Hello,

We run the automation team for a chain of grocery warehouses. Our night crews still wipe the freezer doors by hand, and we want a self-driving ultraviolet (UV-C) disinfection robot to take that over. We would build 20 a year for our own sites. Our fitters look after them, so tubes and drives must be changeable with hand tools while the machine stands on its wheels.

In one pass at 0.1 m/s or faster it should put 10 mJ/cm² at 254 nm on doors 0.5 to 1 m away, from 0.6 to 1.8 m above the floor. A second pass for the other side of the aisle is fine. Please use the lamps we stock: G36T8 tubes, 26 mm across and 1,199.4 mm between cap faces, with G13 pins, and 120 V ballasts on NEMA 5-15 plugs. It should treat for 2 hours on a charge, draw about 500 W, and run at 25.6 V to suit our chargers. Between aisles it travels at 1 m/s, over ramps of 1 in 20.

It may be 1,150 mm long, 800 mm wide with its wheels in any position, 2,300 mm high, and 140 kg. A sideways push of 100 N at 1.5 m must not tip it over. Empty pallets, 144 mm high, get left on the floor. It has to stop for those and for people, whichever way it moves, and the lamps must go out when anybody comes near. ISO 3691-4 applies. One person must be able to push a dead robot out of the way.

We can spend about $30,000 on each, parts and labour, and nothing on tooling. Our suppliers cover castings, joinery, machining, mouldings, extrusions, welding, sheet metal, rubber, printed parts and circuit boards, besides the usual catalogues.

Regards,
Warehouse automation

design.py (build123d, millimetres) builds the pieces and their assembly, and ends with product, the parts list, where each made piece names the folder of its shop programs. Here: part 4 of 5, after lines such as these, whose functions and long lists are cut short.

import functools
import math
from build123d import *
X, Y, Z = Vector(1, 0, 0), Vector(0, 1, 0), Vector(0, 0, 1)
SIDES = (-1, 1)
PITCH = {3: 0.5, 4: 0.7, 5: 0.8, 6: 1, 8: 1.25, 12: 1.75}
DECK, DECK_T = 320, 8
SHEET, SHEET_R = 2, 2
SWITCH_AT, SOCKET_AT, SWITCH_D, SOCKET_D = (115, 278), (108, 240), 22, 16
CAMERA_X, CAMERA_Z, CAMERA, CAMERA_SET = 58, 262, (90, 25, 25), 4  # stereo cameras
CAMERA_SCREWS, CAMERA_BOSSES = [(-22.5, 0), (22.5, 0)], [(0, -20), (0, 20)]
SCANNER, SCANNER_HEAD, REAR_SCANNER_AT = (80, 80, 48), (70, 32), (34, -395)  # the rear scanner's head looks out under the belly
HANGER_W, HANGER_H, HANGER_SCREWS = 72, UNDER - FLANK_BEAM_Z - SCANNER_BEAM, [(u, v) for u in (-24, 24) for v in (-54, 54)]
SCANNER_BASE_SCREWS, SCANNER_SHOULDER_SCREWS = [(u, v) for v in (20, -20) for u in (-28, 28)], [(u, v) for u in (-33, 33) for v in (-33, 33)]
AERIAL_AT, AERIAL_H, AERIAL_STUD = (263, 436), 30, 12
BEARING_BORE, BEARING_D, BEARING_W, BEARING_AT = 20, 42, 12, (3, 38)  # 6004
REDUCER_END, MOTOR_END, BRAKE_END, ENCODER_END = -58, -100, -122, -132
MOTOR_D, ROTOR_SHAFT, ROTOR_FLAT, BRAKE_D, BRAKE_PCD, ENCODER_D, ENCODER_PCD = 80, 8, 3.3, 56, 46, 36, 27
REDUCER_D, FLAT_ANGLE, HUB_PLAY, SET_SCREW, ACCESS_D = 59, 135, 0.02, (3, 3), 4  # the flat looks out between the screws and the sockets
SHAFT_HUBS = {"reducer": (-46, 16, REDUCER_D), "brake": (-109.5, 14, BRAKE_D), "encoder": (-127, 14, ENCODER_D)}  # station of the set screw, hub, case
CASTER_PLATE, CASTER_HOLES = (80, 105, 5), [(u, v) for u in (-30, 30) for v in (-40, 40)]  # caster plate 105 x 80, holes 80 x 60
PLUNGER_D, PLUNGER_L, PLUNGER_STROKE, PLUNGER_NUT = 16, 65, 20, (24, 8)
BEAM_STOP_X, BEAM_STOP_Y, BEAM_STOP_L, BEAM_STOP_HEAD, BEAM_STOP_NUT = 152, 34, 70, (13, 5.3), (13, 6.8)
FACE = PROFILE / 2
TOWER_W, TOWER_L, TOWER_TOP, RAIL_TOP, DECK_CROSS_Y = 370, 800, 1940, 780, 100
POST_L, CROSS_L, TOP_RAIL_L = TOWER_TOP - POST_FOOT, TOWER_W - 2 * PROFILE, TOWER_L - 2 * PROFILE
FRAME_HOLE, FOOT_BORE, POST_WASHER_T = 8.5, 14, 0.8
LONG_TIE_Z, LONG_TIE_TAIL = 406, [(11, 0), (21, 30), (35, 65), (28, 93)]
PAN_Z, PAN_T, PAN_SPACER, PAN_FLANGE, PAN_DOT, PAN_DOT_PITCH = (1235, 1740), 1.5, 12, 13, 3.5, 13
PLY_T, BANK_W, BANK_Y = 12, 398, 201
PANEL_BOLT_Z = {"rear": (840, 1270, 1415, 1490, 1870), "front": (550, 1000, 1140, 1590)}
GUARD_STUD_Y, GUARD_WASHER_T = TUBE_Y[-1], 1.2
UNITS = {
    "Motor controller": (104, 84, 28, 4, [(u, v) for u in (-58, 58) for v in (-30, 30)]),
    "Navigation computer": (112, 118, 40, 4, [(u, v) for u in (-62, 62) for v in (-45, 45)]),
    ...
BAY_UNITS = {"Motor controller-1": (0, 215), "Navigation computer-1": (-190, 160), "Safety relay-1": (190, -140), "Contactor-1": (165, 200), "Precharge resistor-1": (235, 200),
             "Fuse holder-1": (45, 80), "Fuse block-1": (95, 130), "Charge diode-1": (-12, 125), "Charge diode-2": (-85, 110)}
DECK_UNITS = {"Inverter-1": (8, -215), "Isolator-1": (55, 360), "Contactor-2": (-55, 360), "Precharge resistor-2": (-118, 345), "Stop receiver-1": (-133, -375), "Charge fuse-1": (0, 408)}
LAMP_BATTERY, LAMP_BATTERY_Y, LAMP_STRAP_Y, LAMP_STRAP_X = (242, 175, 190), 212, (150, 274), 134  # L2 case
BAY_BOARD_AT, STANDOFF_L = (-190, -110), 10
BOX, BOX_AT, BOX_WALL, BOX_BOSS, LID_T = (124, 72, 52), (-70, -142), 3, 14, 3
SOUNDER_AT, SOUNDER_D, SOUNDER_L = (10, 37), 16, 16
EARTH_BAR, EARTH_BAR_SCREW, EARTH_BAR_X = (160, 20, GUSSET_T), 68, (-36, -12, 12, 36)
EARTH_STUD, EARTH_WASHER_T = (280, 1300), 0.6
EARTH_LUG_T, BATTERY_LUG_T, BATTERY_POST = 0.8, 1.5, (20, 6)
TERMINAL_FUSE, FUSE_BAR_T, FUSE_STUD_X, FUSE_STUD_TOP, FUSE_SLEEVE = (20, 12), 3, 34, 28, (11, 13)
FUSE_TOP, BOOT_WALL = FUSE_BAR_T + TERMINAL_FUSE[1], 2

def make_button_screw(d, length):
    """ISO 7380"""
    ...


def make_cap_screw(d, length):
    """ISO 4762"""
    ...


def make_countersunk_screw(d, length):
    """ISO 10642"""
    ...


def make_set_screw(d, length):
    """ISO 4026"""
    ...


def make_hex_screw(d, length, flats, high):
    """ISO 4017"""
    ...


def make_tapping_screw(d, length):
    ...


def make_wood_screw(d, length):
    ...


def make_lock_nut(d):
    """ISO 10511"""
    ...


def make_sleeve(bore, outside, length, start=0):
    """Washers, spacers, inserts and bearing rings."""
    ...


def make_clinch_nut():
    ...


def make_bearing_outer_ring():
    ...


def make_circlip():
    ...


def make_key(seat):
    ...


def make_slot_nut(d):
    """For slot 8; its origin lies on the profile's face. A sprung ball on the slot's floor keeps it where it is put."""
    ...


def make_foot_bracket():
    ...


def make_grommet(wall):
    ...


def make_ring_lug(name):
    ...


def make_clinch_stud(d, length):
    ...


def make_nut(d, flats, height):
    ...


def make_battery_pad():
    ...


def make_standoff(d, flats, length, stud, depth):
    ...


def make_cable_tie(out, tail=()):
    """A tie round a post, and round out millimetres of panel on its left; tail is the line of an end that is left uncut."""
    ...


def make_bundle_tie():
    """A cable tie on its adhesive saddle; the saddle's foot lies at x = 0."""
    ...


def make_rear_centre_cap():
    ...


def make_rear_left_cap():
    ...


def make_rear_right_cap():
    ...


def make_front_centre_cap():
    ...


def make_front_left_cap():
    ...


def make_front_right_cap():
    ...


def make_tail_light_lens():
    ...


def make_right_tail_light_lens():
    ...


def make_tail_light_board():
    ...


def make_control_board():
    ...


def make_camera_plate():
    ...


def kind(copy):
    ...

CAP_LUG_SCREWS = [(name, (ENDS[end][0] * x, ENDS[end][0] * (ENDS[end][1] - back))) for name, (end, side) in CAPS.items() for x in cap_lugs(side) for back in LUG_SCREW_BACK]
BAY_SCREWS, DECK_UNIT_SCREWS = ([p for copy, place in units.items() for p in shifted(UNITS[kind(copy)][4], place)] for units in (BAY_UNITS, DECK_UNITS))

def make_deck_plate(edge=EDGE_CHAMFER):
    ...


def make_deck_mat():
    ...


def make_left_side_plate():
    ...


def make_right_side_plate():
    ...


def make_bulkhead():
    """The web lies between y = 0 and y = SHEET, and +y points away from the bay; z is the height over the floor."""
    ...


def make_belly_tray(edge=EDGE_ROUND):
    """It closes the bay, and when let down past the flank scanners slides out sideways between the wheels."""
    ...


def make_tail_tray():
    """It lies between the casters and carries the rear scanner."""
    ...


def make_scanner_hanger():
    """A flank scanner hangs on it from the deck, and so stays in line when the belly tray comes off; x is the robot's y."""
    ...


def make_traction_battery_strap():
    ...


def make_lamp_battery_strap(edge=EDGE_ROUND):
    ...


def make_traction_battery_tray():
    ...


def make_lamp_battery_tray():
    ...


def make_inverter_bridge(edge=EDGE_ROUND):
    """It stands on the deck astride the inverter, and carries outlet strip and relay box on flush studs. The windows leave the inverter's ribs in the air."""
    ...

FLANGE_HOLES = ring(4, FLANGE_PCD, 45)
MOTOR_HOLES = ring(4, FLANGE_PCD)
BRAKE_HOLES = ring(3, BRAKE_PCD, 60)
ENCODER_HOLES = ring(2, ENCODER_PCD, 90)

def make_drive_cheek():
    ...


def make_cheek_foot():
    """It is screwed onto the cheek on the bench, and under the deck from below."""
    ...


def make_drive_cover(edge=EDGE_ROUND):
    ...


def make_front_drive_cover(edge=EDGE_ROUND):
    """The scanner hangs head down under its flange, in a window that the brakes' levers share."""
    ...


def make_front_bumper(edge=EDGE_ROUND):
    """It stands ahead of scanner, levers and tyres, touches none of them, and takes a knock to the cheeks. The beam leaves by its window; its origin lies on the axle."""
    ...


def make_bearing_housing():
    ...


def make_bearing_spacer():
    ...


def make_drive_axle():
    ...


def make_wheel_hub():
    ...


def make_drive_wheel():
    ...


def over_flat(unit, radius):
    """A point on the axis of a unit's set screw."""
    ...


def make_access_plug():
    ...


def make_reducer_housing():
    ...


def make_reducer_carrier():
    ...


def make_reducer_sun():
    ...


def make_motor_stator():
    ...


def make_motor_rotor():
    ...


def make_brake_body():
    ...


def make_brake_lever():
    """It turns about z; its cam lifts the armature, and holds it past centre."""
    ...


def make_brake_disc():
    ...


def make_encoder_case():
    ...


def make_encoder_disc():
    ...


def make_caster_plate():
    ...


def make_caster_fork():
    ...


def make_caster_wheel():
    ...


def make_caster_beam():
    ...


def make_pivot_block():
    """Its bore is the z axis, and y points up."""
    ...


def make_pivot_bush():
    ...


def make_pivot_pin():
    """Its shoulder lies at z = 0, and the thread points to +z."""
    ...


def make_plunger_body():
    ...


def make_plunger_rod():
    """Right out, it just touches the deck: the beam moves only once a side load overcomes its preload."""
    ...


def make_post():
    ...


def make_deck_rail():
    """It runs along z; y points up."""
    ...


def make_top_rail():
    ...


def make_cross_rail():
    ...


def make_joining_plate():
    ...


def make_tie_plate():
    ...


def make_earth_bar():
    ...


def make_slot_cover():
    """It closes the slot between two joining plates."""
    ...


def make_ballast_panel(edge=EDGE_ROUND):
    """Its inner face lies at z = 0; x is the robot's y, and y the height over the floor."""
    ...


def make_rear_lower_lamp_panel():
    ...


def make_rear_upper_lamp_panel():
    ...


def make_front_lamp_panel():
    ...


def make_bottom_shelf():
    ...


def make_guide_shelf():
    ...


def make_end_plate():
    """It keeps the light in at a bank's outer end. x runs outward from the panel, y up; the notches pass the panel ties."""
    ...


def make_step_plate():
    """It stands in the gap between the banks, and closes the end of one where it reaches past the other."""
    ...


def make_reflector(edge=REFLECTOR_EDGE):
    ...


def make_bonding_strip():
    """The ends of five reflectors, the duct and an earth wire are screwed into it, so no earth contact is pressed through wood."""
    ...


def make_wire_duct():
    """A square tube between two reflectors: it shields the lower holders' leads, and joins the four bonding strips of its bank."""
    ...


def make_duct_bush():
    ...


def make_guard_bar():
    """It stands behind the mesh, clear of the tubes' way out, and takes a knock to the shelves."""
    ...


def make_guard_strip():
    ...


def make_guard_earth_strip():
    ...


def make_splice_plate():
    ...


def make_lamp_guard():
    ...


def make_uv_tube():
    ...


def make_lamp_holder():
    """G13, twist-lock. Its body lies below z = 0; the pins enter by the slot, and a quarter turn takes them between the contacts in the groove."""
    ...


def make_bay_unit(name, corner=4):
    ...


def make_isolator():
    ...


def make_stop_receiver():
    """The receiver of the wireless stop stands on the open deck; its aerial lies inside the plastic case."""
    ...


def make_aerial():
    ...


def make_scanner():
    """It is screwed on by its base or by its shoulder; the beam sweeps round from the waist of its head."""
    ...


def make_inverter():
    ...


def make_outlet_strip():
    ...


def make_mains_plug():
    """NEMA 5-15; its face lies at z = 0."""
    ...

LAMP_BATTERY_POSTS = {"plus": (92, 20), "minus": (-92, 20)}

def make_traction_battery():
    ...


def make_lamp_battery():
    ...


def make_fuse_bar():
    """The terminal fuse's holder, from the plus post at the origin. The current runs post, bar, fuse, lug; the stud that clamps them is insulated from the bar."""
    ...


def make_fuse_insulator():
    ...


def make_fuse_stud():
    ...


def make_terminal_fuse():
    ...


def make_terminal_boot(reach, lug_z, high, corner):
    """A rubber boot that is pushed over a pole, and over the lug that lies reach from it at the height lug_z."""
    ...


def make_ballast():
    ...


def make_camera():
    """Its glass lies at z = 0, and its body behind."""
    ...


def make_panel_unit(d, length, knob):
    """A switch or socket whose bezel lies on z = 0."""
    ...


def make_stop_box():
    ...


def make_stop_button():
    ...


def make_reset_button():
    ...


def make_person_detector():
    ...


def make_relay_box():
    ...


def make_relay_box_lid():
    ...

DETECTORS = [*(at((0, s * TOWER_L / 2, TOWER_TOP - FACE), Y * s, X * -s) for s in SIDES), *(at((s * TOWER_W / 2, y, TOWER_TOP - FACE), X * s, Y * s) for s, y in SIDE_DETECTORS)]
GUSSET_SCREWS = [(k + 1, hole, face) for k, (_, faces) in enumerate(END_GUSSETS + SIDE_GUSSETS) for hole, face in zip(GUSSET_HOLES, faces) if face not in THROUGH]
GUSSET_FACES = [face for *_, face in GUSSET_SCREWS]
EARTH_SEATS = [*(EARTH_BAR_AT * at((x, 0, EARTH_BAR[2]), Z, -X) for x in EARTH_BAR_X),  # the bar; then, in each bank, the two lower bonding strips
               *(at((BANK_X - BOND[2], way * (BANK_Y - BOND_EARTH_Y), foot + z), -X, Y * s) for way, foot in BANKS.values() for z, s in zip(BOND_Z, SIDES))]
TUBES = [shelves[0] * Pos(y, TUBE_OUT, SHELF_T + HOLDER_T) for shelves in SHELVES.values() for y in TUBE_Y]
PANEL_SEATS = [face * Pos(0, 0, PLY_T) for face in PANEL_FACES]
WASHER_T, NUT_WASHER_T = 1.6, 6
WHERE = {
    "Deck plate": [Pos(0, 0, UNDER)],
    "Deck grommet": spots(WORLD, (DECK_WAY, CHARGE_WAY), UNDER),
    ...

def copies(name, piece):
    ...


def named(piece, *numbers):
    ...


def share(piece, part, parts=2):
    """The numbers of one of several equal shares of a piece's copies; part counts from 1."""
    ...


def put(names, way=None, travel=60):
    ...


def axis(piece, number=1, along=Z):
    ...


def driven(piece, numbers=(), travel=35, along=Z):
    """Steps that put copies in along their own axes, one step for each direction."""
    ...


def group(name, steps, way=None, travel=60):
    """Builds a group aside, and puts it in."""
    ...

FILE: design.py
def loaded(piece, number, length, start):
    """A profile with the slot nuts that slide in from its end."""
    place, steps = WHERE[piece][number - 1], [put(named(piece, number))]
    inside = [f"{nut}-{n}" for nut in ("Slot nut M8", "Slot nut M5") for n, spot in enumerate(WHERE[nut], 1)
              if math.hypot((p := (place.inverse() * spot).position).X, p.Y) < FACE + 0.1 and start < p.Z < start + length]
    return steps + [put(inside, axis(piece, number), length)] * bool(inside)


def profile_steps(piece, number, length, start, way, travel=60):
    steps = loaded(piece, number, length, start)
    return group(f"{piece.lower()} {number}", steps, way, travel) if len(steps) > 1 else [put(named(piece, number), way, travel)]


def fixed(step, screws, numbers, travel=35):
    """A step, and at once the screws that hold what it puts."""
    return [step, *driven(screws, numbers, travel)]


def unit_steps(units, screws, way, travel):
    """Each unit with its own screws."""
    steps, first = [], 1
    for copy in units:
        count = len(UNITS[kind(copy)][4])
        steps += fixed(put([copy], way, travel), screws, range(first, first + count))
        first += count
    return steps


def flank_steps(n):
    """A flank scanner is screwed to its hanger on the bench."""
    own, feet = len(SCANNER_BASE_SCREWS), len(HANGER_SCREWS)
    first, foot = len(WHERE["Scanner screw"]) - own * (3 - n) + 1, len(BAY_SCREWS) + feet * (n - 1) + 1
    steps = [put(named("Safety scanner", n + 2)), *fixed(put(named("Scanner hanger", n), Z), "Scanner screw", range(first, first + own), 70)]
    return group(f"flank scanner {n}", steps, -Z, 120) + driven("Bay screw", range(foot, foot + feet))


def earth_steps(numbers):
    return [*driven("Earth lock washer", numbers), *driven("Earth lug", numbers), *driven("Earth screw", numbers)]


def stud_steps(n):
    """The lug and nut on the n-th earth stud."""
    return [*driven("Earth lock washer", [len(EARTH_SEATS) + n]), *driven("Earth lug", [len(EARTH_SEATS) + n]), *driven("Earth nut", [n])]


def battery_steps(use, part, way):
    steps = [put(named(f"{use} battery tray"), way, 200), put(named(f"{use} battery"), way, 200)]
    for n in (1, 2):
        pads = named("Battery pad", *share("Battery pad", 2 * (part - 1) + n, 4))
        steps += group(f"{use.lower()} strap {n}", [put(named(f"{use} battery strap", n)), put(pads, -way, 200)], way, 200)
    return steps + driven("Strap screw", share("Strap screw", part), 200)


def drive_steps(n):
    out, one = X * SIDES[n - 1], lambda *pieces: [f"{piece}-{n}" for piece in pieces]
    bearing = lambda k: [f"Bearing outer ring-{k}", f"Bearing inner ring-{k}"]
    screws = lambda piece: driven(piece, share(piece, n))
    # the bearings are pressed on by their inner rings, and the housing then slides over them
    spindle = [put(one("Drive axle")), put(bearing(2 * n), -out, 90), put(one("Bearing spacer"), -out, 80), put(bearing(2 * n - 1), -out), put(one("Circlip"), -out, 30),
               put(one("Bearing housing"), out, 140), put(one("Stub key"), Z, 30), put(one("Hub key"), Z, 30)]
    # nothing is pressed onto the motor: each unit slides on, is screwed to the stator, and has its set screw tightened through its case
    sun, disc, code = (driven("Hub set screw", [k]) + driven("Access plug", [k], 15) for k in share("Hub set screw", n))
    gearmotor = [put(one("Motor stator", "Motor rotor")), put(one("Reducer housing", "Reducer carrier", "Reducer sun"), out, 30), *screws("Motor screw"), *sun,
                 put(one("Brake body", "Brake disc", "Brake lever"), -out, 40), *screws("Brake screw"), *disc,
                 put(one("Encoder case", "Encoder disc"), -out, 20), *screws("Encoder screw"), *code]
    return group(f"drive {n}", [
        put(one("Drive cheek")), put(one("Cheek foot"), Z), *screws("Cheek screw"), *group(f"spindle {n}", spindle, out), *group(f"gearmotor {n}", gearmotor, -out), *screws("Housing screw"),
        put(one("Wheel hub"), out, 80), put(one("Shaft washer"), out, 30), put(one("Shaft nut"), out, 30)], -Z, 150) + screws("Drive screw")


def cap_steps(name, cap, fittings, way, travel=60):
    """An end cap gets its inserts and fittings on the bench, and is screwed on."""
    lugs = [n for n, (owner, _) in enumerate(CAP_LUG_SCREWS, 1) if owner == cap]
    return group(name, [put(named(cap)), *driven("Lug insert", lugs, 20), *fittings], way, travel) + driven("Lug screw", lugs)


def beam_steps():
    steps = [put(named("Caster beam"))]
    for n in (1, 2):
        plunger = [put(named("Plunger body", n) + named("Plunger rod", n)), put(named("Plunger nut", 2 * n - 1), Z, 80)]
        stop = [put(named("Beam stop screw", n)), put(named("Beam stop nut", 2 * n - 1), -Z, 30)]
        steps += [*group(f"plunger {n}", plunger, Z), *driven("Plunger nut", [2 * n]), *group(f"beam stop {n}", stop, Z), *driven("Beam stop nut", [2 * n])]
    for n in (1, 2):
        steps += [put([f"Caster {part}-{n}" for part in ("plate", "fork", "wheel")], -Z), *driven("Caster screw", share("Caster screw", n))]
        steps += [{"put": named("Caster nut", k), "path": [[0, 0, -12], [math.copysign(60, u), 0, 0]]} for k, (u, _) in zip(share("Caster nut", n), CASTER_HOLES)]
    steps += [*group("pivot", [put(named("Pivot block")), *driven("Pivot bush")], Z), put(named("Pivot pin"), Y, 160), put(named("Shaft washer", 3), -Y), put(named("Shaft nut", 3), -Y)]
    return group("caster beam", steps, -Z, 150) + driven("Pivot screw", travel=90)


def base_steps():
    steps = [put(named("Deck plate")), put(named("Deck grommet"), Z, 20)]
    for n in (1, 2):
        nuts = driven("Clinch nut", share("Clinch nut", n), 10) + driven("Tail nut", travel=10) * (n == 1)
        steps += group(f"bulkhead {n}", [put(named("Bulkhead", n)), *nuts, *driven("Bulkhead grommet", share("Bulkhead grommet", n), 15)], -Z)
        steps += driven("Bulkhead screw", share("Bulkhead screw", n))
    cameras = []
    for n in (1, 2):
        inward = -axis("Stereo camera", n)
        cameras += group(f"camera {n}", [put(named("Stereo camera", n)), put(named("Camera plate", n), inward), *driven("Camera screw", share("Camera screw", n))], inward)
        cameras += driven("Camera plate screw", share("Camera plate screw", n))
    steps += cap_steps("tail", "Rear centre cap", driven("Tail insert", travel=15), -Y) + cap_steps("nose", "Front centre cap", cameras, Y)
    for n, part, lens in ((1, "left", "Tail light lens"), (2, "right", "Right tail light lens")):
        inward = -axis(lens)
        light = [put(named(lens), inward, 20), put(named("Tail light board", n), inward, 20), *driven("Lens screw", share("Lens screw", n), 16)]
        steps += cap_steps(f"rear {part} corner", f"Rear {part} cap", driven("Cap insert", share("Cap insert", 2 * n - 1, 4), 15) + light, -Y, 150)
        steps += cap_steps(f"front {part} corner", f"Front {part} cap", driven("Cap insert", share("Cap insert", 2 * n, 4), 15), Y, 100)
    steps += [*drive_steps(1), *drive_steps(2), *fixed(put(named("Drive cover"), -Z, 180), "Cover screw", share("Cover screw", 1), 15),
              *group("front cover", [put(named("Front drive cover")), *fixed(put(named("Safety scanner", 2), -Y, 90), "Scanner screw", (5, 6), 15)], Y, 110),
              *driven("Cover screw", share("Cover screw", 2), 15), put(named("Front bumper"), Y, 160), *driven("Bumper screw", travel=20),
              *beam_steps(), *battery_steps("Traction", 1, -Z), *unit_steps(BAY_UNITS, "Bay screw", -Z, 120), *flank_steps(1), *flank_steps(2),
              *driven("Standoff"), put(named("Control board", 1), -Z, 120), *driven("Board screw")]
    controls = [put(named("Right side plate")), put(named("Main switch") + named("Charge socket"), X), put(named("Switch nut") + named("Socket nut"), -X)]
    steps += [*fixed(put(named("Left side plate"), -X), "Side screw", share("Side screw", 1)), *group("right side", controls, X), *driven("Side screw", share("Side screw", 2)),
              *group("tail tray", [put(named("Tail tray")), *fixed(put(named("Safety scanner", 1), Z), "Scanner screw", range(1, 5), 45)], -Z, 120), *driven("Tail screw")]
    for n in (1, 2):
        steps += fixed(put(named("Drive wheel", n), axis("Drive wheel", n), 80), "Wheel screw", share("Wheel screw", n))
    return steps + [{"put": named("Belly tray"), "path": [[0, 0, -100], [620, 0, 0]]}, *driven("Tray screw"), put(named("Deck mat"), Z), put(named("Aerial"), Z)]


def deck_steps():
    on_deck = len(DECK_UNIT_SCREWS)
    bridge = [put(named("Inverter bridge")), put(named("Bridge stud"), -Z, 120)]
    return [*unit_steps(DECK_UNITS, "Unit screw", Z, 60), *group("bridge", bridge, Z, 120), *driven("Unit screw", range(on_deck + 1, len(WHERE["Unit screw"]) + 1), 60),
            put(named("Outlet strip") + named("Relay box"), Z), *driven("Bridge nut", travel=80),
            put(named("Control board", 2), Z), *driven("Box board screw", travel=60), put(named("Box grommet"), Y, 20), *driven("Sounder"), *driven("Sounder nut", travel=20),
            put(named("Relay box lid"), Z), *driven("Lid screw"), *driven("Mains plug", travel=20), *battery_steps("Lamp", 2, Z),
            *fixed(put(named("Fuse bar") + named("Fuse insulator") + named("Fuse stud"), Z), "Terminal screw", [1]), put(named("Terminal fuse"), Z), *driven("Battery lug"),
            *driven("Fuse washer"), *driven("Fuse nut"), *driven("Terminal screw", [2]), put(named("Plus boot") + named("Minus boot"), Z)]


def plate_screws(plate, on_rail):
    """The screws of a joining plate that go into its rail, or those that go into its post."""
    return driven("Plate screw", [n for n, (owner, (u, _), _) in enumerate(GUSSET_SCREWS, 1) if owner == plate and (u > FACE) == on_rail])


def tower_steps():
    steps = profile_steps("Deck rail", 1, TOWER_L, -TOWER_L / 2, None) + profile_steps("Cross rail", 1, CROSS_L, -CROSS_L / 2, X) + profile_steps("Deck rail", 2, TOWER_L, -TOWER_L / 2, X)
    flat = len(GUSSET_FACES)
    steps += fixed(put(named("Tie plate") + named("Earth bar"), Z), "Plate screw", range(flat + 1, len(WHERE["Plate screw"]) + 1))
    for n in range(1, 5):
        steps += [*profile_steps("Post", n, POST_L, 0, Z), *driven("Post washer", [n]), *driven("Post screw", [n], 60)]
    for n, way in zip(range(2, 6), SIDES * 2):  # each cross rail gets its two plates on the bench, and is screwed to the posts at once
        plates, rail = (2 * n - 3, 2 * n - 2), loaded("Cross rail", n, CROSS_L, -CROSS_L / 2)
        for k in plates:
            rail += [put(named("Joining plate", k), Y * way), *plate_screws(k, True)]
        steps += group(f"cross rail {n}", rail, Y * way) + [step for k in plates for step in plate_screws(k, False)]
    for n in (1, 2):
        steps += [*profile_steps("Top rail", n, TOP_RAIL_L, -TOP_RAIL_L / 2, Z), *driven("Through screw", (n, n + 2), 80)]
    for k in (9, 10):
        steps += [put(named("Joining plate", k), X), *plate_screws(k, False), *plate_screws(k, True)]
    steps = group("tower", steps + [put(named("Slot cover"), -Y, 15)], Z, 260)
    steps += [put(named("Foot bracket"), Z), *driven("Bracket screw"), *driven("Foot screw"), *earth_steps(range(1, len(EARTH_BAR_X) + 1))]
    for n, way in ((1, -Y), (2, Y)):
        steps += fixed(put(named("Emergency stop box", n) + named("Emergency stop button", n), way), "Fitting screw", (2 * n - 1, 2 * n), 70)
    for n in range(1, len(DETECTORS) + 1):
        steps += driven("Person detector", [n]) + driven("Fitting screw", (2 * n + 3, 2 * n + 4))
    last = len(WHERE["Fitting screw"])
    return steps + fixed(put(named("Reset button"), Y), "Fitting screw", (last - 1, last), 50)


def bank_steps(n, panels):
    """A lamp bank is built lying on the bench."""
    screws = lambda piece, travel=35: driven(piece, share(piece, n), travel)
    steps = [put([f"{name} lamp panel-1" for name in panels]), put(named("Bonding strip", *share("Bonding strip", n)), -X), *screws("Strip screw"), put(named("Wire duct", n), -X), *screws("Duct screw"),
             *screws("Duct bush", 15), *earth_steps([len(EARTH_BAR_X) + 2 * n - k for k in (1, 0)]), put(named("Bottom shelf", n) + named("Guide shelf", *share("Guide shelf", n)), -X), *screws("Shelf screw", 45)]
    for row in (n, n + 2):
        steps += fixed(put(named("Lamp holder", *share("Lamp holder", row, 4)), Z, 30), "Holder screw", share("Holder screw", row, 4))
    return group(f"lamp bank {n}", steps + [put(named("Reflector", *share("Reflector", n)), -X), *screws("Reflector screw")], -X)


def lamp_steps():
    panel = [put(named("Ballast panel")), put(named("Earth stud", 1), X), *stud_steps(1), put(named("Ballast"), -X), *driven("Ballast screw"), *driven("Ballast nut")]
    steps, rear = [*driven("Panel spacer"), *group("ballast panel", panel, X), *driven("Ballast panel screw")], len(PANEL_BOLT_Z["rear"])
    for n, panels, bolts in ((1, ("Rear lower", "Rear upper"), range(1, rear + 1)), (2, ("Front",), range(rear + 1, len(PANEL_SEATS) + 1))):
        steps += [*bank_steps(n, panels), *driven("Panel washer", bolts), *driven("Panel screw", bolts)]
    steps += [put(named("Splice plate"), -X), *driven("Splice screw"), {"put": named("Post tie") + named("Long tie") + named("Panel tie"), "in_place": "tied"},
              put(named("Bundle tie"), X, 40), put(named("Step plate"), -X, 100), put(named("End plate", 1), -Y), put(named("End plate", 2), Y), *driven("End screw"),
              put(named("Guard bar"), -X, 20)]
    for n, place in enumerate(TUBES, 1):  # each tube goes in from the side, and locks with a quarter turn
        steps.append({**put(named("UV-C lamp tube", n), -X, 90), "turn": {"at": [round(v, 2) for v in place.position], "axis": list(Z), "angle": 90}})
    for n in (1, 2):
        guard = [put(named("Guard earth strip", n)), put(named("Earth stud", n + 1), -X), put(named("Lamp guard", n), X), put(named("Guard washer", n), X), *stud_steps(n + 1)]
        steps += [*group(f"guard {n}", guard, -X), *driven("Guard screw", (6 * n - 3, 6 * n - 2))]
        for strip, first in zip(share("Guard strip", n), (6 * n - 5, 6 * n - 1)):
            steps += fixed(put(named("Guard strip", strip), -X), "Guard screw", (first, first + 1))
    return steps


# ---------------------------------------------------------------- pieces

AL_PLATE, AL_SHEET, AL_PROFILE, AL_BRIGHT = "aluminium 6061-T6", "aluminium 5052-H32", "aluminium 6063-T6", "aluminium 1050-H14"
BLACK, BLACK_STEEL, ZINC, SILVER = "#1b1b1d paint", "blackened steel", "zinc steel", "anodised aluminium"
MOTOR = "brushless motor 24 V 200 W 3000 rpm 0.64 N m with Hall sensors"
REDUCER = "planetary reducer 25:1, size 60, hollow output"
BRAKE = "spring-applied brake 24 V 0.6 N m with latching hand release and release switch"
ENCODER = "incremental encoder, 2500 pulses, two separate read heads"
CASTER = "swivel caster 200 x 50 with side pedal, plate 105 x 80, 250 kg"
STOP_UNIT = "emergency stop switch 40 mm in its box, two opening contacts 24 V 6 A"
PLUNGER = "gas spring plunger M16 x 1.5, stroke 20, 210 N"
SHEET_SCREW = "ISO7380 M4x8 with nylon patch"  # one screw for the shell and the electrical units; a liquid lock would crack their ABS cases
FUSE_HOLDER = "terminal fuse holder 300 A, tinned bar with insulated stud M8"
TURNING = ("Drive axle", "Wheel hub", "Drive wheel", "Reducer carrier", "Bearing spacer", "Circlip", "Stub key", "Hub key", "Shaft washer", "Shaft nut")
ROCKING = ("Caster beam", "Pivot pin", "Plunger body", "Plunger nut", "Beam stop screw", "Beam stop nut", "Caster plate", "Caster screw", "Caster nut")


def made(folder, material, finish):
    return {"folder": folder, "material": material, "finish": finish}


def standard(name, finish=None):
    return {"bought": name, **({"finish": finish} if finish else {})}


def bought(name, finish, material, grams, **more):
    return {"bought": name, "finish": finish, "material": material, "grams": grams, **more}


def thread(d, pitch, start, end, male=False):
    return {"male": male, "d": d, "pitch": pitch, "from": list(start), "to": list(end)}


def tapped(d, points, z, depth):
    return [thread(d, PITCH[d], (u, v, z), (u, v, z + depth)) for u, v in points]


def hub_thread(unit):
    return [thread(SET_SCREW[0], PITCH[SET_SCREW[0]], *([round(v, 3) for v in over_flat(unit, radius)] for radius in (SHAFT_HUBS[unit][1] / 2, ROTOR_FLAT)))]


def hinge(name, on, place, way, **more):
    return {"name": name, "type": "hinge", "on": on, "moves": name, "at": list(place), "axis": list(way), **more}


if __name__ == "__main__":
    assembly = Compound(children=[
        *copies("Deck plate", make_deck_plate()),  # Deck plate
        *copies("Deck grommet", make_grommet(DECK_T)),  # Deck grommet
        *copies("Deck mat", make_deck_mat()),  # Deck mat
        *copies("Aerial", make_aerial()),  # Aerial
        *copies("Bulkhead", make_bulkhead()),  # Bulkhead
        *copies("Bulkhead grommet", make_grommet(SHEET)),  # Bulkhead grommet
        *copies("Clinch nut", make_clinch_nut()),  # Clinch nut
        *copies("Tail nut", make_clinch_nut()),  # Tail nut
        *copies("Bulkhead screw", make_button_screw(4, 8)),  # Bulkhead screw
        *copies("Rear left cap", make_rear_left_cap()),  # Rear left cap
        *copies("Rear centre cap", make_rear_centre_cap()),  # Rear centre cap
        *copies("Rear right cap", make_rear_right_cap()),  # Rear right cap
        *copies("Front left cap", make_front_left_cap()),  # Front left cap
        *copies("Front centre cap", make_front_centre_cap()),  # Front centre cap
        *copies("Front right cap", make_front_right_cap()),  # Front right cap
        *copies("Cap insert", make_sleeve(4, 5, 8, -8)),  # Cap insert
        *copies("Lug insert", make_sleeve(5, 6, 10, -10)),  # Lug insert
        *copies("Lug screw", make_countersunk_screw(5, 16)),  # Lug screw
        *copies("Tail light lens", make_tail_light_lens()),  # Tail light lens
        *copies("Right tail light lens", make_right_tail_light_lens()),  # Right tail light lens

        *copies("Tail light board", make_tail_light_board()),  # Tail light board
        *copies("Lens screw", make_tapping_screw(2.9, 13)),  # Lens screw
        *copies("Stereo camera", make_camera()),  # Stereo camera
        *copies("Camera plate", make_camera_plate()),  # Camera plate
        *copies("Camera screw", make_button_screw(3, 6)),  # Camera screw
        *copies("Camera plate screw", make_tapping_screw(2.9, 13)),  # Camera plate screw
        *copies("Left side plate", make_left_side_plate()),  # Left side plate
        *copies("Right side plate", make_right_side_plate()),  # Right side plate
        *copies("Side screw", make_button_screw(4, 8)),  # Side screw
        *copies("Main switch", make_panel_unit(SWITCH_D, 36, 10)),  # Main switch
        *copies("Switch nut", make_nut(SWITCH_D, 26, 4)),  # Switch nut
        *copies("Charge socket", make_panel_unit(SOCKET_D, 22, 6)),  # Charge socket
        *copies("Socket nut", make_nut(SOCKET_D, 20, 4)),  # Socket nut
        *copies("Belly tray", make_belly_tray()),  # Belly tray
        *copies("Tray screw", make_button_screw(4, 8)),  # Tray screw
        *copies("Tail tray", make_tail_tray()),  # Tail tray
        *copies("Tail insert", make_sleeve(4, 5, 8, -8)),  # Tail insert
        *copies("Tail screw", make_button_screw(4, 8)),  # Tail screw
        *copies("Safety scanner", make_scanner()),  # Safety scanner
        *copies("Scanner hanger", make_scanner_hanger()),  # Scanner hanger
        *copies("Scanner screw", make_button_screw(4, 8)),  # Scanner screw
        *copies("Drive cheek", make_drive_cheek()),  # Drive cheek
        *copies("Cheek foot", make_cheek_foot()),  # Cheek foot
        *copies("Cheek screw", make_countersunk_screw(6, 25)),  # Cheek screw
        *copies("Drive screw", make_countersunk_screw(6, 16)),  # Drive screw
        *copies("Bearing housing", make_bearing_housing()),  # Bearing housing
        *copies("Drive axle", make_drive_axle()),  # Drive axle
        *copies("Wheel hub", make_wheel_hub()),  # Wheel hub
        *copies("Drive wheel", make_drive_wheel()),  # Drive wheel
        *copies("Reducer housing", make_reducer_housing()),  # Reducer housing
        *copies("Reducer carrier", make_reducer_carrier()),  # Reducer carrier
        *copies("Reducer sun", make_reducer_sun()),  # Reducer sun
        *copies("Motor stator", make_motor_stator()),  # Motor stator
        *copies("Motor rotor", make_motor_rotor()),  # Motor rotor
        *copies("Brake body", make_brake_body()),  # Brake body
        *copies("Brake disc", make_brake_disc()),  # Brake disc
        *copies("Brake lever", make_brake_lever()),  # Brake lever
        *copies("Encoder case", make_encoder_case()),  # Encoder case
        *copies("Encoder disc", make_encoder_disc()),  # Encoder disc
        *copies("Bearing outer ring", make_bearing_outer_ring()),  # Bearing outer ring
        *copies("Bearing inner ring", make_sleeve(BEARING_BORE, 27, BEARING_W)),  # Bearing inner ring
        *copies("Bearing spacer", make_bearing_spacer()),  # Bearing spacer
        *copies("Circlip", make_circlip()),  # Circlip
        *copies("Stub key", make_key("stub")),  # Stub key
        *copies("Hub key", make_key("hub")),  # Hub key
        *copies("Housing screw", make_cap_screw(5, 30)),  # Housing screw
        *copies("Motor screw", make_cap_screw(4, 16)),  # Motor screw
        *copies("Brake screw", make_cap_screw(3, 30)),  # Brake screw
        *copies("Encoder screw", make_cap_screw(3, 16)),  # Encoder screw
        *copies("Hub set screw", make_set_screw(*SET_SCREW)),  # Hub set screw
        *copies("Access plug", make_access_plug()),  # Access plug
        *copies("Wheel screw", make_cap_screw(6, 20)),  # Wheel screw
        *copies("Shaft washer", make_sleeve(13, 30, NUT_WASHER_T)),  # Shaft washer
        *copies("Shaft nut", make_lock_nut(12)),  # Shaft nut
        *copies("Drive cover", make_drive_cover()),  # Drive cover
        *copies("Front drive cover", make_front_drive_cover()),  # Front drive cover
        *copies("Cover screw", make_button_screw(5, 10)),  # Cover screw
        *copies("Front bumper", make_front_bumper()),  # Front bumper
        *copies("Bumper screw", make_button_screw(8, 16)),  # Bumper screw
        *copies("Caster beam", make_caster_beam()),  # Caster beam
        *copies("Pivot block", make_pivot_block()),  # Pivot block
        *copies("Pivot screw", make_cap_screw(6, 20)),  # Pivot screw
        *copies("Pivot bush", make_pivot_bush()),  # Pivot bush
        *copies("Pivot pin", make_pivot_pin()),  # Pivot pin
        *copies("Plunger body", make_plunger_body()),  # Plunger body
        *copies("Plunger rod", make_plunger_rod()),  # Plunger rod
        *copies("Plunger nut", make_nut(PLUNGER_D, *PLUNGER_NUT)),  # Plunger nut
        *copies("Beam stop screw", make_hex_screw(8, BEAM_STOP_L, *BEAM_STOP_HEAD)),  # Beam stop screw
        *copies("Beam stop nut", make_nut(8, *BEAM_STOP_NUT)),  # Beam stop nut
        *copies("Caster plate", make_caster_plate()),  # Caster plate
        *copies("Caster fork", make_caster_fork()),  # Caster fork
        *copies("Caster wheel", make_caster_wheel()),  # Caster wheel
        *copies("Caster screw", make_cap_screw(8, 20)),  # Caster screw
        *copies("Caster nut", make_lock_nut(8)),  # Caster nut
        *copies("Traction battery", make_traction_battery()),  # Traction battery
        *copies("Traction battery tray", make_traction_battery_tray()),  # Traction battery tray
        *copies("Traction battery strap", make_traction_battery_strap()),  # Traction battery strap
        *copies("Battery pad", make_battery_pad()),  # Battery pad
        *copies("Strap screw", make_button_screw(5, 10)),  # Strap screw
        *copies("Motor controller", make_bay_unit("Motor controller")),  # Motor controller
        *copies("Navigation computer", make_bay_unit("Navigation computer")),  # Navigation computer
        *copies("Safety relay", make_bay_unit("Safety relay")),  # Safety relay
        *copies("Fuse holder", make_bay_unit("Fuse holder")),  # Fuse holder
        *copies("Fuse block", make_bay_unit("Fuse block")),  # Fuse block
        *copies("Charge fuse", make_bay_unit("Charge fuse")),  # Charge fuse
        *copies("Charge diode", make_bay_unit("Charge diode")),  # Charge diode
        *copies("Contactor", make_bay_unit("Contactor", 15)),  # Contactor
        *copies("Bay screw", make_button_screw(4, 8)),  # Bay screw
        *copies("Standoff", make_standoff(3, 5.5, STANDOFF_L, 6, 7)),  # Standoff
        *copies("Control board", make_control_board()),  # Control board
        *copies("Board screw", make_button_screw(3, 6)),  # Board screw
        *copies("Inverter", make_inverter()),  # Inverter
        *copies("Isolator", make_isolator()),  # Isolator
        *copies("Precharge resistor", make_bay_unit("Precharge resistor")),  # Precharge resistor
        *copies("Stop receiver", make_stop_receiver()),  # Stop receiver
        *copies("Inverter bridge", make_inverter_bridge()),  # Inverter bridge
        *copies("Bridge stud", make_clinch_stud(4, 12)),  # Bridge stud
        *copies("Outlet strip", make_outlet_strip()),  # Outlet strip
        *copies("Unit screw", make_button_screw(4, 8)),  # Unit screw
        *copies("Bridge nut", make_lock_nut(4)),  # Bridge nut
        *copies("Mains plug", make_mains_plug()),  # Mains plug
        *copies("Relay box", make_relay_box()),  # Relay box
        *copies("Box grommet", make_grommet(BOX_WALL)),  # Box grommet
        *copies("Sounder", make_panel_unit(SOUNDER_D, SOUNDER_L, 3)),  # Sounder
        *copies("Sounder nut", make_nut(SOUNDER_D, 20, 4)),  # Sounder nut
        *copies("Relay box lid", make_relay_box_lid()),  # Relay box lid
        *copies("Box board screw", make_tapping_screw(2.9, 13)),  # Box board screw
        *copies("Lid screw", make_tapping_screw(2.9, 13)),  # Lid screw
        *copies("Lamp battery", make_lamp_battery()),  # Lamp battery
        *copies("Lamp battery tray", make_lamp_battery_tray()),  # Lamp battery tray
        *copies("Fuse bar", make_fuse_bar()),  # Fuse bar
        *copies("Fuse insulator", make_fuse_insulator()),  # Fuse insulator
        *copies("Fuse stud", make_fuse_stud()),  # Fuse stud
        *copies("Terminal fuse", make_terminal_fuse()),  # Terminal fuse
        *copies("Battery lug", make_ring_lug("Battery lug")),  # Battery lug
        *copies("Fuse washer", make_sleeve(8.4, 16, WASHER_T)),  # Fuse washer
        *copies("Fuse nut", make_nut(8, 13, 6.8)),  # Fuse nut
        *copies("Terminal screw", make_button_screw(8, 16)),  # Terminal screw
        *copies("Plus boot", make_terminal_boot(FUSE_STUD_X, FUSE_TOP, FUSE_STUD_TOP + 1, 3)),  # Plus boot
        *copies("Minus boot", make_terminal_boot(0, 0, 11, 9.9)),  # Minus boot
        *copies("Lamp battery strap", make_lamp_battery_strap()),  # Lamp battery strap
        *copies("Deck rail", make_deck_rail()),  # Deck rail
        *copies("Post", make_post()),  # Post
        *copies("Top rail", make_top_rail()),  # Top rail
        *copies("Cross rail", make_cross_rail()),  # Cross rail
        *copies("Post screw", make_cap_screw(8, 50)),  # Post screw
        *copies("Post washer", make_sleeve(8.4, 13, POST_WASHER_T)),  # Post washer
        *copies("Slot cover", make_slot_cover()),  # Slot cover
        *copies("Joining plate", make_joining_plate()),  # Joining plate
        *copies("Plate screw", make_button_screw(8, 16)),  # Plate screw
        *copies("Through screw", make_button_screw(8, 70)),  # Through screw
        *copies("Tie plate", make_tie_plate()),  # Tie plate
        *copies("Foot bracket", make_foot_bracket()),  # Foot bracket
        *copies("Bracket screw", make_button_screw(8, 16)),  # Bracket screw
        *copies("Foot screw", make_button_screw(8, 16)),  # Foot screw
        *copies("Slot nut M8", make_slot_nut(8)),  # Slot nut M8
        *copies("Slot nut M5", make_slot_nut(5)),  # Slot nut M5
        *copies("Fitting screw", make_button_screw(5, 10)),  # Fitting screw
        *copies("Earth bar", make_earth_bar()),  # Earth bar
        *copies("Earth lock washer", make_sleeve(5.3, 10, EARTH_WASHER_T)),  # Earth lock washer
        *copies("Earth lug", make_ring_lug("Earth lug")),  # Earth lug
        *copies("Earth screw", make_button_screw(5, 6)),  # Earth screw
        *copies("Earth stud", make_clinch_stud(5, 12)),  # Earth stud
        *copies("Earth nut", make_nut(5, 8, 4.7)),  # Earth nut
        *copies("Emergency stop box", make_stop_box()),  # Emergency stop box
        *copies("Emergency stop button", make_stop_button()),  # Emergency stop button
        *copies("Reset button", make_reset_button()),  # Reset button
        *copies("Person detector", make_person_detector()),  # Person detector
        *copies("Ballast panel", make_ballast_panel()),  # Ballast panel
        *copies("Panel spacer", make_standoff(8, 17, PAN_SPACER, 10, 10)),  # Panel spacer
        *copies("Ballast panel screw", make_button_screw(8, 10)),  # Ballast panel screw
        *copies("Ballast", make_ballast()),  # Ballast
        *copies("Ballast screw", make_button_screw(4, 8)),  # Ballast screw
        *copies("Ballast nut", make_nut(4, 7, 3.2)),  # Ballast nut
        *copies("Rear lower lamp panel", make_rear_lower_lamp_panel()),  # Rear lower lamp panel
        *copies("Rear upper lamp panel", make_rear_upper_lamp_panel()),  # Rear upper lamp panel
        *copies("Front lamp panel", make_front_lamp_panel()),  # Front lamp panel
        *copies("Panel washer", make_sleeve(8.4, 16, WASHER_T)),  # Panel washer
        *copies("Panel screw", make_button_screw(8, 25)),  # Panel screw
        *copies("Bottom shelf", make_bottom_shelf()),  # Bottom shelf
        *copies("Guide shelf", make_guide_shelf()),  # Guide shelf
        *copies("Shelf screw", make_wood_screw(4, 40)),  # Shelf screw
        *copies("End plate", make_end_plate()),  # End plate
        *copies("Step plate", make_step_plate()),  # Step plate
        *copies("End screw", make_tapping_screw(3.5, 32)),  # End screw
        *copies("Bonding strip", make_bonding_strip()),  # Bonding strip
        *copies("Strip screw", make_tapping_screw(3.5, 16)),  # Strip screw
        *copies("Wire duct", make_wire_duct()),  # Wire duct
        *copies("Duct bush", make_duct_bush()),  # Duct bush
        *copies("Duct screw", make_button_screw(3, 6)),  # Duct screw
        *copies("Reflector", make_reflector()),  # Reflector
        *copies("Reflector screw", make_button_screw(3, 6)),  # Reflector screw
        *copies("Splice plate", make_splice_plate()),  # Splice plate
        *copies("Splice screw", make_tapping_screw(3.5, 9.5)),  # Splice screw
        *copies("Lamp holder", make_lamp_holder()),  # Lamp holder
        *copies("Holder screw", make_tapping_screw(3.5, 32)),  # Holder screw
        *copies("UV-C lamp tube", make_uv_tube()),  # UV-C lamp tube
        *copies("Guard bar", make_guard_bar()),  # Guard bar
        *copies("Lamp guard", make_lamp_guard()),  # Lamp guard
        *copies("Guard strip", make_guard_strip()),  # Guard strip
        *copies("Guard earth strip", make_guard_earth_strip()),  # Guard earth strip
        *copies("Guard washer", make_sleeve(5.3, 20, GUARD_WASHER_T)),  # Guard washer
        *copies("Guard screw", make_tapping_screw(3.5, 32)),  # Guard screw
        *copies("Post tie", make_cable_tie(0)),  # Post tie
        *copies("Long tie", make_cable_tie(0, LONG_TIE_TAIL)),  # Long tie
        *copies("Panel tie", make_cable_tie(PLY_T)),  # Panel tie
        *copies("Bundle tie", make_bundle_tie()),  # Bundle tie
    ])

    HANDS = list(zip((1, 2), ("left", "right"), SIDES))
    product = {
        "name": "Mobile UV-C disinfection robot",
        "yearly": 20,
        "pieces": {
            "Deck plate": made("deck_plate", AL_PLATE, BLACK),
            "Deck grommet": bought("cable grommet for a 26 hole in 8 plate", "black rubber", "rubber EPDM", 4),
            "Deck mat": made("deck_mat", "rubber EPDM", "#3a3836 rubber"),
            "Aerial": bought("stub aerial 2.4 GHz with stud M6 and coaxial lead", "black plastic", "TPU", 8, threads=[thread(6, PITCH[6], (0, 0, 0), (0, 0, -AERIAL_STUD), True)]),
            "Bulkhead": made("bulkhead", AL_SHEET, "aluminium"),
            "Bulkhead grommet": bought("cable grommet for a 26 hole in 2 sheet", "black rubber", "rubber EPDM", 3),
            "Clinch nut": standard("CLINCH M4"),
            "Tail nut": standard("CLINCH M4"),
            "Bulkhead screw": standard(SHEET_SCREW, BLACK_STEEL),
            "Rear left cap": made("rear_left_cap", "PA12", "#17171a paint"),
            "Rear centre cap": made("rear_centre_cap", "PA12", "#17171a paint"),
            "Rear right cap": made("rear_right_cap", "PA12", "#17171a paint"),
            "Front left cap": made("front_left_cap", "PA12", "#17171a paint"),
            "Front centre cap": made("front_centre_cap", "PA12", "#17171a paint"),
            "Front right cap": made("front_right_cap", "PA12", "#17171a paint"),
            "Cap insert": standard("INSERT M4x8"),
            "Lug insert": standard("INSERT M5x10"),
            "Lug screw": standard("ISO10642 M5x16 with thread lock", BLACK_STEEL),
            "Tail light lens": made("tail_light_lens", "resin", "#ff3b24 plastic"),  # translucent red
            "Right tail light lens": made("right_tail_light_lens", "resin", "#ff3b24 plastic"),  # translucent red
            "Tail light board": made("tail_light_board", "FR4", "white plastic"),  # white solder mask
            "Lens screw": standard("TAPPING 2.9x13"),
            "Stereo camera": bought("stereo depth camera, USB 5 V 2 W", "dark grey paint", "aluminium", 72, threads=tapped(3, CAMERA_SCREWS, -CAMERA[2], 6)),
            "Camera plate": made("camera_plate", AL_SHEET, "aluminium"),
            "Camera screw": standard("ISO7380 M3x6"),
            "Camera plate screw": standard("TAPPING 2.9x13"),
            "Left side plate": made("left_side_plate", AL_SHEET, BLACK),
            "Right side plate": made("right_side_plate", AL_SHEET, BLACK),
            "Side screw": standard(SHEET_SCREW, BLACK_STEEL),
            "Main switch": bought("main switch, latching push button 22 mm, 32 V 30 A", "stainless steel", "stainless steel", 45, threads=[thread(SWITCH_D, 1, (0, 0, 0), (0, 0, -36), True)]),
            "Switch nut": bought("panel nut M22 x 1", "nickel", "brass", 7, threads=[thread(SWITCH_D, 1, (0, 0, 0), (0, 0, 4))]),
            "Charge socket": bought("keyed charge socket 16 mm with cap, four poles 30 V 10 A and two pilot pins", "black plastic", "PA6", 15, threads=[thread(SOCKET_D, 1, (0, 0, 0), (0, 0, -22), True)]),
            "Socket nut": bought("panel nut M16 x 1", "nickel", "brass", 5, threads=[thread(SOCKET_D, 1, (0, 0, 0), (0, 0, 4))]),
            "Belly tray": made("belly_tray", AL_SHEET, BLACK),
            "Tray screw": standard(SHEET_SCREW, BLACK_STEEL),
            "Tail tray": made("tail_tray", AL_SHEET, BLACK),
            "Tail insert": standard("INSERT M4x8"),
            "Tail screw": standard(SHEET_SCREW, BLACK_STEEL),
            "Safety scanner": bought("safety laser scanner 24 V 4 W, 275 degrees, two protective fields at once to 3 m, a pair of safety outputs for each, four inputs that choose the fields", "black paint", "aluminium", 800,
                                     threads=tapped(4, SCANNER_BASE_SCREWS, 0, 8) + tapped(4, SCANNER_SHOULDER_SCREWS, SCANNER[2], -8)),
            "Scanner hanger": made("scanner_hanger", AL_SHEET, "aluminium"),
            "Scanner screw": standard(SHEET_SCREW, BLACK_STEEL),
            "Drive cheek": made("drive_cheek", AL_PLATE, "black anodised aluminium"),
            "Cheek foot": made("cheek_foot", AL_PLATE, "aluminium"),
            "Cheek screw": standard("ISO10642 M6x25 with thread lock", BLACK_STEEL),
            "Drive screw": standard("ISO10642 M6x16 with thread lock", BLACK_STEEL),
            "Bearing housing": made("bearing_housing", AL_PLATE, "aluminium"),
            "Drive axle": made("drive_axle", "steel C45", BLACK_STEEL),
            "Wheel hub": made("wheel_hub", "steel C45", BLACK_STEEL),
            "Drive wheel": bought("drive wheel 200 x 50, polyurethane tread on aluminium, 300 kg", "#232224 rubber", "aluminium", 1500),
            "Reducer housing": bought(REDUCER, BLACK_STEEL, "steel", 780, threads=tapped(5, FLANGE_HOLES, 0, -8)),
            "Reducer carrier": bought(REDUCER, "steel", "steel", 210),
            "Reducer sun": bought(REDUCER, "steel", "steel", 60, threads=hub_thread("reducer")),
            "Motor stator": bought(MOTOR, "black paint", "aluminium", 850, threads=tapped(4, MOTOR_HOLES, REDUCER_END, -10) + tapped(3, BRAKE_HOLES, MOTOR_END, 8.5)),
            "Motor rotor": bought(MOTOR, "steel", "steel", 290),
            "Brake body": bought(BRAKE, "zinc steel", "steel", 300, threads=tapped(3, ENCODER_HOLES, BRAKE_END, 8)),
            "Brake disc": bought(BRAKE, "steel", "steel", 35, threads=hub_thread("brake")),
            "Brake lever": bought(BRAKE, "red paint", "steel", 20),
            "Encoder case": bought(ENCODER, "black plastic", "PC", 15),
            "Encoder disc": bought(ENCODER, "aluminium", "aluminium", 2, threads=hub_thread("encoder")),
            "Bearing outer ring": standard("BEARING 6004"),
            "Bearing inner ring": standard("BEARING 6004"),
            "Bearing spacer": made("bearing_spacer", "steel C45", BLACK_STEEL),
            "Circlip": bought("circlip DIN 471 20 x 1.2", BLACK_STEEL, "spring steel", 1.3, flexible=True),
            "Stub key": bought("parallel key DIN 6885 A 5 x 5 x 18", "steel", "steel C45", 3.3),
            "Hub key": bought("parallel key DIN 6885 A 6 x 6 x 32", "steel", "steel C45", 8.7),
            "Housing screw": standard("ISO4762 M5x30 with thread lock"),
            "Motor screw": standard("ISO4762 M4x16 with thread lock"),
            "Brake screw": standard("ISO4762 M3x30 with thread lock"),
            "Encoder screw": standard("ISO4762 M3x16 with nylon patch"),  # a liquid lock would crack the polycarbonate case
            "Hub set screw": standard("ISO4026 M3x3 with nylon patch"),
            "Access plug": bought("blanking plug for a 4 hole", "black rubber", "rubber NBR", 0.15),
            "Wheel screw": standard("ISO4762 M6x20 with thread lock"),
            "Shaft washer": bought("heavy washer DIN 7349 13 x 30 x 6", ZINC, "steel", 27),
            "Shaft nut": standard("ISO10511 M12", ZINC),
            "Drive cover": made("drive_cover", AL_SHEET, BLACK),
            "Front drive cover": made("front_drive_cover", AL_SHEET, BLACK),
            "Cover screw": standard("ISO7380 M5x10 with thread lock", BLACK_STEEL),
            "Front bumper": made("front_bumper", "mild steel S235", BLACK),
            "Bumper screw": standard("ISO7380 M8x16 with thread lock", ZINC),
            "Caster beam": made("caster_beam", "mild steel S235", BLACK),
            "Pivot block": made("pivot_block", AL_PLATE, "aluminium"),
            "Pivot screw": standard("ISO4762 M6x20 with thread lock"),
            "Pivot bush": made("pivot_bush", "acetal (POM)", "white plastic"),
            "Pivot pin": made("pivot_pin", "steel C45", BLACK_STEEL),
            "Plunger body": bought(PLUNGER, BLACK_STEEL, "steel", 65, threads=[thread(PLUNGER_D, 1.5, (0, 0, 0), (0, 0, PLUNGER_L), True)]),
            "Plunger rod": bought(PLUNGER, "steel", "steel", 12),
            "Plunger nut": standard("ISO4035 M16x1.5", ZINC),
            "Beam stop screw": standard("ISO4017 M8x70", ZINC),
            "Beam stop nut": standard("ISO4032 M8", ZINC),
            "Caster plate": bought(CASTER, "black paint", "steel", 550),
            "Caster fork": bought(CASTER, "black paint", "steel", 1050),
            "Caster wheel": bought(CASTER, "#232224 rubber", "PA6", 1000),
            "Caster screw": standard("ISO4762 M8x20"),
            "Caster nut": standard("ISO10511 M8"),
            "Traction battery": bought("LiFePO4 battery 25.6 V 20 Ah with protection board and thermistor", "dark blue plastic", "ABS", 5400),
            "Traction battery tray": made("traction_battery_tray", AL_SHEET, "aluminium"),
            "Traction battery strap": made("traction_battery_strap", AL_SHEET, "aluminium"),
            "Battery pad": bought("self-adhesive foam strip 25 x 6", "black foam", "foam", 1.2),
            "Strap screw": standard("ISO7380 M5x10 with thread lock"),
            "Motor controller": bought("two-channel brushless motor controller 24 V 2 x 30 A with separate logic supply, brake outputs and safe torque off", "dark grey paint", "aluminium", 400),
            "Navigation computer": bought("fanless navigation computer 24 V 25 W with inertial sensor and wireless link", "dark grey paint", "aluminium", 750),
            "Safety relay": bought("configurable two-channel safety relay 24 V, 32 safe inputs, 12 safe outputs 2 A, safe speed and direction monitor for two axes", "yellow plastic", "PA6", 600),
            "Fuse holder": bought("fuse holder with 30 A 32 V bolt-down fuse", "black plastic", "PA6", 50),
            "Fuse block": bought("blade fuse block with one feed stud and three ways, fuses 5 A, 2 A and 10 A, 32 V", "black plastic", "PA6", 60),
            "Charge fuse": bought("covered blade fuse holder with fuse 10 A 32 V", "black plastic", "PA6", 20),
            "Charge diode": bought("ideal diode module 40 V 15 A with through minus", "black paint", "aluminium", 35),
            "Contactor": bought("sealed DC contactor 100 A, coil 24 V with suppressor, mirror contact", "black plastic", "PA6", 190),
            "Bay screw": standard(SHEET_SCREW, BLACK_STEEL),
            "Standoff": bought("hexagon standoff M3 x 10, male and female", "brass", "brass", 2, threads=[thread(3, 0.5, (0, 0, 0), (0, 0, -6), True), *tapped(3, [(0, 0)], STANDOFF_L, -7)]),
            "Control board": made("control_board", "FR4", "green plastic"),  # green solder mask
            "Board screw": standard("ISO7380 M3x6"),
            "Inverter": bought("sine inverter 24 V to 120 V 1000 W with fan, cut-out and GFCI outlets", "#5f5a52 paint", "aluminium", 4200),
            "Isolator": bought("battery isolator switch 48 V 100 A", "black plastic", "PA6", 160),
            "Precharge resistor": bought("aluminium-housed resistor 47 ohm 25 W", "aluminium", "aluminium", 20),
            "Stop receiver": bought("two-channel wireless stop receiver 24 V 1 W with start contact and inner aerial", "#151214 plastic", "ABS", 130),
            "Inverter bridge": made("inverter_bridge", AL_SHEET, "#66615c paint"),
            "Bridge stud": standard("STUD M4x12", ZINC),
            "Outlet strip": bought("earthed outlet strip 120 V 15 A with switch, breaker and meter", "#19191c paint", "steel", 1300),
            "Unit screw": standard(SHEET_SCREW, BLACK_STEEL),
            "Bridge nut": standard("ISO10511 M4", ZINC),
            "Mains plug": bought("moulded plug NEMA 5-15", "black plastic", "PVC", 25),
            "Relay box": made("relay_box", "PA12", "#e6dfd0 plastic"),
            "Box grommet": bought("cable grommet for a 26 hole in 3 wall", "black rubber", "rubber EPDM", 3),
            "Sounder": bought("piezo sounder 16 mm, 24 V 15 mA, 85 dB", "white plastic", "ABS", 8, threads=[thread(SOUNDER_D, 1, (0, 0, 0), (0, 0, -SOUNDER_L), True)]),
            "Sounder nut": bought("panel nut M16 x 1", "nickel", "brass", 5, threads=[thread(SOUNDER_D, 1, (0, 0, 0), (0, 0, 4))]),
            "Relay box lid": made("relay_box_lid", "PA12", "#e6dfd0 plastic"),
            "Box board screw": standard("TAPPING 2.9x13"),
            "Lid screw": standard("TAPPING 2.9x13"),
            "Lamp battery": bought("LiFePO4 battery 25.6 V 50 Ah with protection board and thermistor, L2 case", "#1f1d20 plastic", "ABS", 11000, threads=tapped(8, LAMP_BATTERY_POSTS.values(), LAMP_BATTERY[2] + BATTERY_POST[1], -16)),
            "Fuse bar": bought(FUSE_HOLDER, "tin", "copper", 25),
            "Fuse insulator": bought(FUSE_HOLDER, "black plastic", "PBT-GF30", 3),
            "Fuse stud": bought(FUSE_HOLDER, "stainless steel", "stainless steel", 15, threads=[thread(8, PITCH[8], (0, 0, FUSE_SLEEVE[1]), (0, 0, FUSE_STUD_TOP), True)]),
            "Terminal fuse": bought("battery terminal fuse 60 A 58 V", "black plastic", "ceramic", 20),
            "Battery lug": bought("crimp ring lug M8 for 10 mm2", "tin", "copper", 6),
            "Fuse washer": standard("ISO7089 M8"),
            "Fuse nut": standard("ISO4032 M8"),
            "Terminal screw": standard("ISO7380 M8x16", ZINC),
            "Plus boot": bought("push-on boot for a terminal fuse holder", "black rubber", "rubber EPDM", 16),
            "Minus boot": bought("push-on boot for a battery post", "black rubber", "rubber EPDM", 5),
            "Lamp battery tray": made("lamp_battery_tray", AL_SHEET, "aluminium"),
            "Lamp battery strap": made("lamp_battery_strap", AL_SHEET, "aluminium"),
            "Deck rail": made("deck_rail", AL_PROFILE, SILVER),
            "Post": made("post", AL_PROFILE, SILVER),
            "Top rail": made("top_rail", AL_PROFILE, SILVER),
            "Cross rail": made("cross_rail", AL_PROFILE, SILVER),
            "Post screw": standard("ISO4762 M8x50 with thread lock"),
            "Post washer": bought("ribbed lock washer 8.4 x 13 x 0.8", ZINC, "spring steel", 0.5),  # it bites through the rail's anodising
            "Slot cover": bought("PP cover profile for slot 8, aluminium colour", "#c4c6c8 plastic", "PP", 2.4, flexible=True),
            "Joining plate": made("joining_plate", AL_PLATE, "aluminium"),  # bare, like the tie plates: they carry the earth from profile to profile
            "Plate screw": standard("ISO7380 M8x16", ZINC),
            "Through screw": standard("ISO7380 M8x70", ZINC),
            "Tie plate": made("tie_plate", AL_PLATE, "aluminium"),
            "Foot bracket": bought("extruded gusset bracket 40 x 40 for slot 8", "aluminium", "aluminium", 55),
            "Bracket screw": standard("ISO7380 M8x16 with thread lock", ZINC),
            "Foot screw": standard("ISO7380 M8x16 with thread lock", ZINC),
            "Slot nut M8": bought("slot nut M8 for slot 8, with spring ball and earthing teeth", "zinc steel", "steel", 11, threads=tapped(8, [(0, 0)], -1.8, -8)),
            "Slot nut M5": bought("slot nut M5 for slot 8, with spring ball", "zinc steel", "steel", 11, threads=tapped(5, [(0, 0)], -1.8, -8)),
            "Fitting screw": standard("ISO7380 M5x10"),
            "Earth bar": made("earth_bar", AL_PLATE, "aluminium"),
            "Earth lock washer": bought("serrated lock washer DIN 6798 A 5.3", ZINC, "spring steel", 0.3),
            "Earth lug": bought("crimp ring lug M5 for 2.5 mm2", "tin", "copper", 1.2),
            "Earth screw": standard("ISO7380 M5x6", ZINC),
            "Earth stud": standard("STUD M5x12", ZINC),
            "Earth nut": standard("ISO4032 M5", ZINC),
            "Emergency stop box": bought(STOP_UNIT, "#f2a70c plastic", "PC", 140),
            "Emergency stop button": bought(STOP_UNIT, "#e03210 plastic", "PA6", 20),
            "Reset button": bought("reset push button 16 mm in a slim box for 40 profile, one closing contact 24 V 1 A", "blue plastic", "PA6", 60),
            "Person detector": bought("infrared person detector 24 V, 180 degrees, 7 m, two opening contacts", "white plastic", "ABS", 40),
            "Ballast panel": made("ballast_panel", "steel DC01", "#66615c paint"),
            "Panel spacer": bought("hexagon standoff M8 x 12, male and female", ZINC, "steel", 24, threads=[thread(8, PITCH[8], (0, 0, 0), (0, 0, -10), True), *tapped(8, [(0, 0)], PAN_SPACER, -10)]),
            "Ballast panel screw": standard("ISO7380 M8x10", ZINC),
            "Ballast": bought("twin electronic ballast 120 V for 2 x 36 W with thermal cut-out", "light grey paint", "steel", 600),
            "Ballast screw": standard(SHEET_SCREW, BLACK_STEEL),
            "Ballast nut": standard("ISO4032 M4", ZINC),
            "Rear lower lamp panel": made("rear_lower_lamp_panel", "plywood", "plywood"),
            "Rear upper lamp panel": made("rear_upper_lamp_panel", "plywood", "plywood"),
            "Front lamp panel": made("front_lamp_panel", "plywood", "plywood"),
            "Panel washer": standard("ISO7089 M8"),
            "Panel screw": standard("ISO7380 M8x25"),
            "Bottom shelf": made("bottom_shelf", "plywood", "plywood"),
            "Guide shelf": made("guide_shelf", "plywood", "plywood"),
            "Shelf screw": standard("WOOD 4x40"),
            "End plate": made("end_plate", "plywood", "plywood"),
            "Step plate": made("step_plate", "plywood", "plywood"),
            "End screw": standard("TAPPING 3.5x32"),
            "Bonding strip": made("bonding_strip", AL_PLATE, "aluminium"),
            "Strip screw": standard("TAPPING 3.5x16"),
            "Wire duct": made("wire_duct", AL_PROFILE, "aluminium"),
            "Duct bush": bought("push-in cable bush for square tube 15 x 1.5", "white rubber", "silicone", 0.5),
            "Duct screw": standard("ISO7380 M3x6"),
            "Reflector": made("reflector", AL_BRIGHT, "polished aluminium"),
            "Reflector screw": standard("ISO7380 M3x6"),
            "Splice plate": made("splice_plate", AL_SHEET, "aluminium"),
            "Splice screw": standard("TAPPING 3.5x9.5"),
            "Lamp holder": bought("ceramic twist-lock lamp holder G13 with 2 mm of sprung length compensation, 250 V 2 A", "white plastic", "ceramic", 45),
            "Holder screw": standard("TAPPING 3.5x32"),
            "UV-C lamp tube": bought("germicidal lamp G36T8, 36 W, 254 nm, 9000 h", "#b8f4ff paint", "glass", 190),
            "Guard bar": made("guard_bar", "stainless steel 304", "stainless steel"),
            "Lamp guard": bought("welded stainless mesh 76.2 x 12.7, wire 1.6, cut to 383 x 1234", "stainless steel", "stainless steel", 700),
            "Guard strip": made("guard_strip", AL_SHEET, "aluminium"),
            "Guard earth strip": made("guard_earth_strip", AL_SHEET, "aluminium"),
            "Guard washer": bought("large washer 5.3 x 20 x 1.2", "stainless steel", "stainless steel", 2.7),
            "Guard screw": standard("TAPPING 3.5x32"),
            "Post tie": bought("cable tie 4.8 x 200, UV-stable", "black plastic", "PA6", 1.3, flexible=True),
            "Long tie": bought("cable tie 4.8 x 280, natural", "white plastic", "PA6", 1.8, flexible=True),
            "Panel tie": bought("cable tie 4.8 x 250, UV-stable", "black plastic", "PA6", 1.5, flexible=True),
            "Bundle tie": bought("cable tie on an adhesive saddle", "black plastic", "PA6", 2.5),
        },
        "bodies": {
            "frame": named("Deck plate"),
            **{f"{hand} wheel": [f"{piece}-{n}" for piece in TURNING] + [c for piece in ("Bearing inner ring", "Wheel screw") for c in named(piece, *share(piece, n))] for n, hand, _ in HANDS},
            **{f"{hand} rotor": [f"{piece}-{n}" for piece in ("Motor rotor", "Reducer sun", "Brake disc", "Encoder disc")] + named("Hub set screw", *share("Hub set screw", n)) for n, hand, _ in HANDS},
            "caster beam": [c for piece in ROCKING for c in named(piece)] + ["Shaft washer-3", "Shaft nut-3"],
            **{f"{hand} plunger": named("Plunger rod", n) for n, hand, _ in HANDS},
            **{f"{hand} brake lever": named("Brake lever", n) for n, hand, _ in HANDS},
            **{f"{hand} swivel": named("Caster fork", n) for n, hand, _ in HANDS},
            **{f"{hand} caster wheel": named("Caster wheel", n) for n, hand, _ in HANDS}},

        "joins": [
            *([nut, f"Bulkhead-{n}", "press"] for n in (1, 2) for nut in named("Clinch nut", *share("Clinch nut", n))),
            *([nut, "Bulkhead-1", "press"] for nut in named("Tail nut")),
            *([stud, "Inverter bridge-1", "press"] for stud in named("Bridge stud")),
            # the knurled inserts are pressed in hot, and the nylon flows round them
            *([f"Cap insert-{k}", f"{cap} cap-1", "press"] for n, cap in enumerate(("Rear left", "Front left", "Rear right", "Front right"), 1) for k in share("Cap insert", n, 4)),
            *([f"Lug insert-{n}", f"{cap}-1", "press"] for n, (cap, _) in enumerate(CAP_LUG_SCREWS, 1)),
            *([insert, "Rear centre cap-1", "press"] for insert in named("Tail insert")),
            *([mat, "Deck plate-1", "glue"] for mat in named("Deck mat")),
            *([bush, "Pivot block-1", "press"] for bush in named("Pivot bush")),
            *([f"Bearing inner ring-{k}", f"Drive axle-{n}", "press"] for n in (1, 2) for k in share("Bearing inner ring", n)),
            *([f"Access plug-{k}", f"{case}-{n}", "press"] for n in (1, 2) for k, case in zip(share("Access plug", n), ("Reducer housing", "Brake body", "Encoder case"))),
            # the sockets' spring contacts hold the plugs, which pull out by hand
            *([plug, "Outlet strip-1", "press"] for plug in named("Mains plug")[:-1]), ["Mains plug-6", "Inverter-1", "press"],
            ["Slot cover-1", "Cross rail-2", "snap"], ["Plus boot-1", "Fuse bar-1", "press"], ["Minus boot-1", "Lamp battery-1", "press"],
            *([stud, sheet, "press"] for stud, sheet in zip(named("Earth stud"), named("Ballast panel") + named("Guard earth strip"))),
            *([bush, f"Wire duct-{n}", "press"] for n in (1, 2) for bush in named("Duct bush", *share("Duct bush", n))),
            # the holders' spring contacts catch the pins at the end of the quarter turn
            *([tube, holder, "snap"] for tube, holder in zip(named("UV-C lamp tube") * 2, named("Lamp holder"))),
            *([bar, shelf, "glue"] for n in (1, 2) for bar in named("Guard bar", *share("Guard bar", n)) for shelf in named("Bottom shelf", n) + named("Guide shelf", *share("Guide shelf", n))),
            *([pad, strap, "glue"] for n, strap in enumerate(named("Traction battery strap") + named("Lamp battery strap"), 1) for pad in named("Battery pad", *share("Battery pad", n, 4))),
            ["Post tie-1", "Post-1", "tie"], ["Long tie-1", "Post-3", "tie"], *([f"Panel tie-{k}", f"Post-{(k + 1) // 2}", "tie"] for k in range(1, 5)),
            *([tie, "Rear lower lamp panel-1", "glue"] for tie in named("Bundle tie"))],
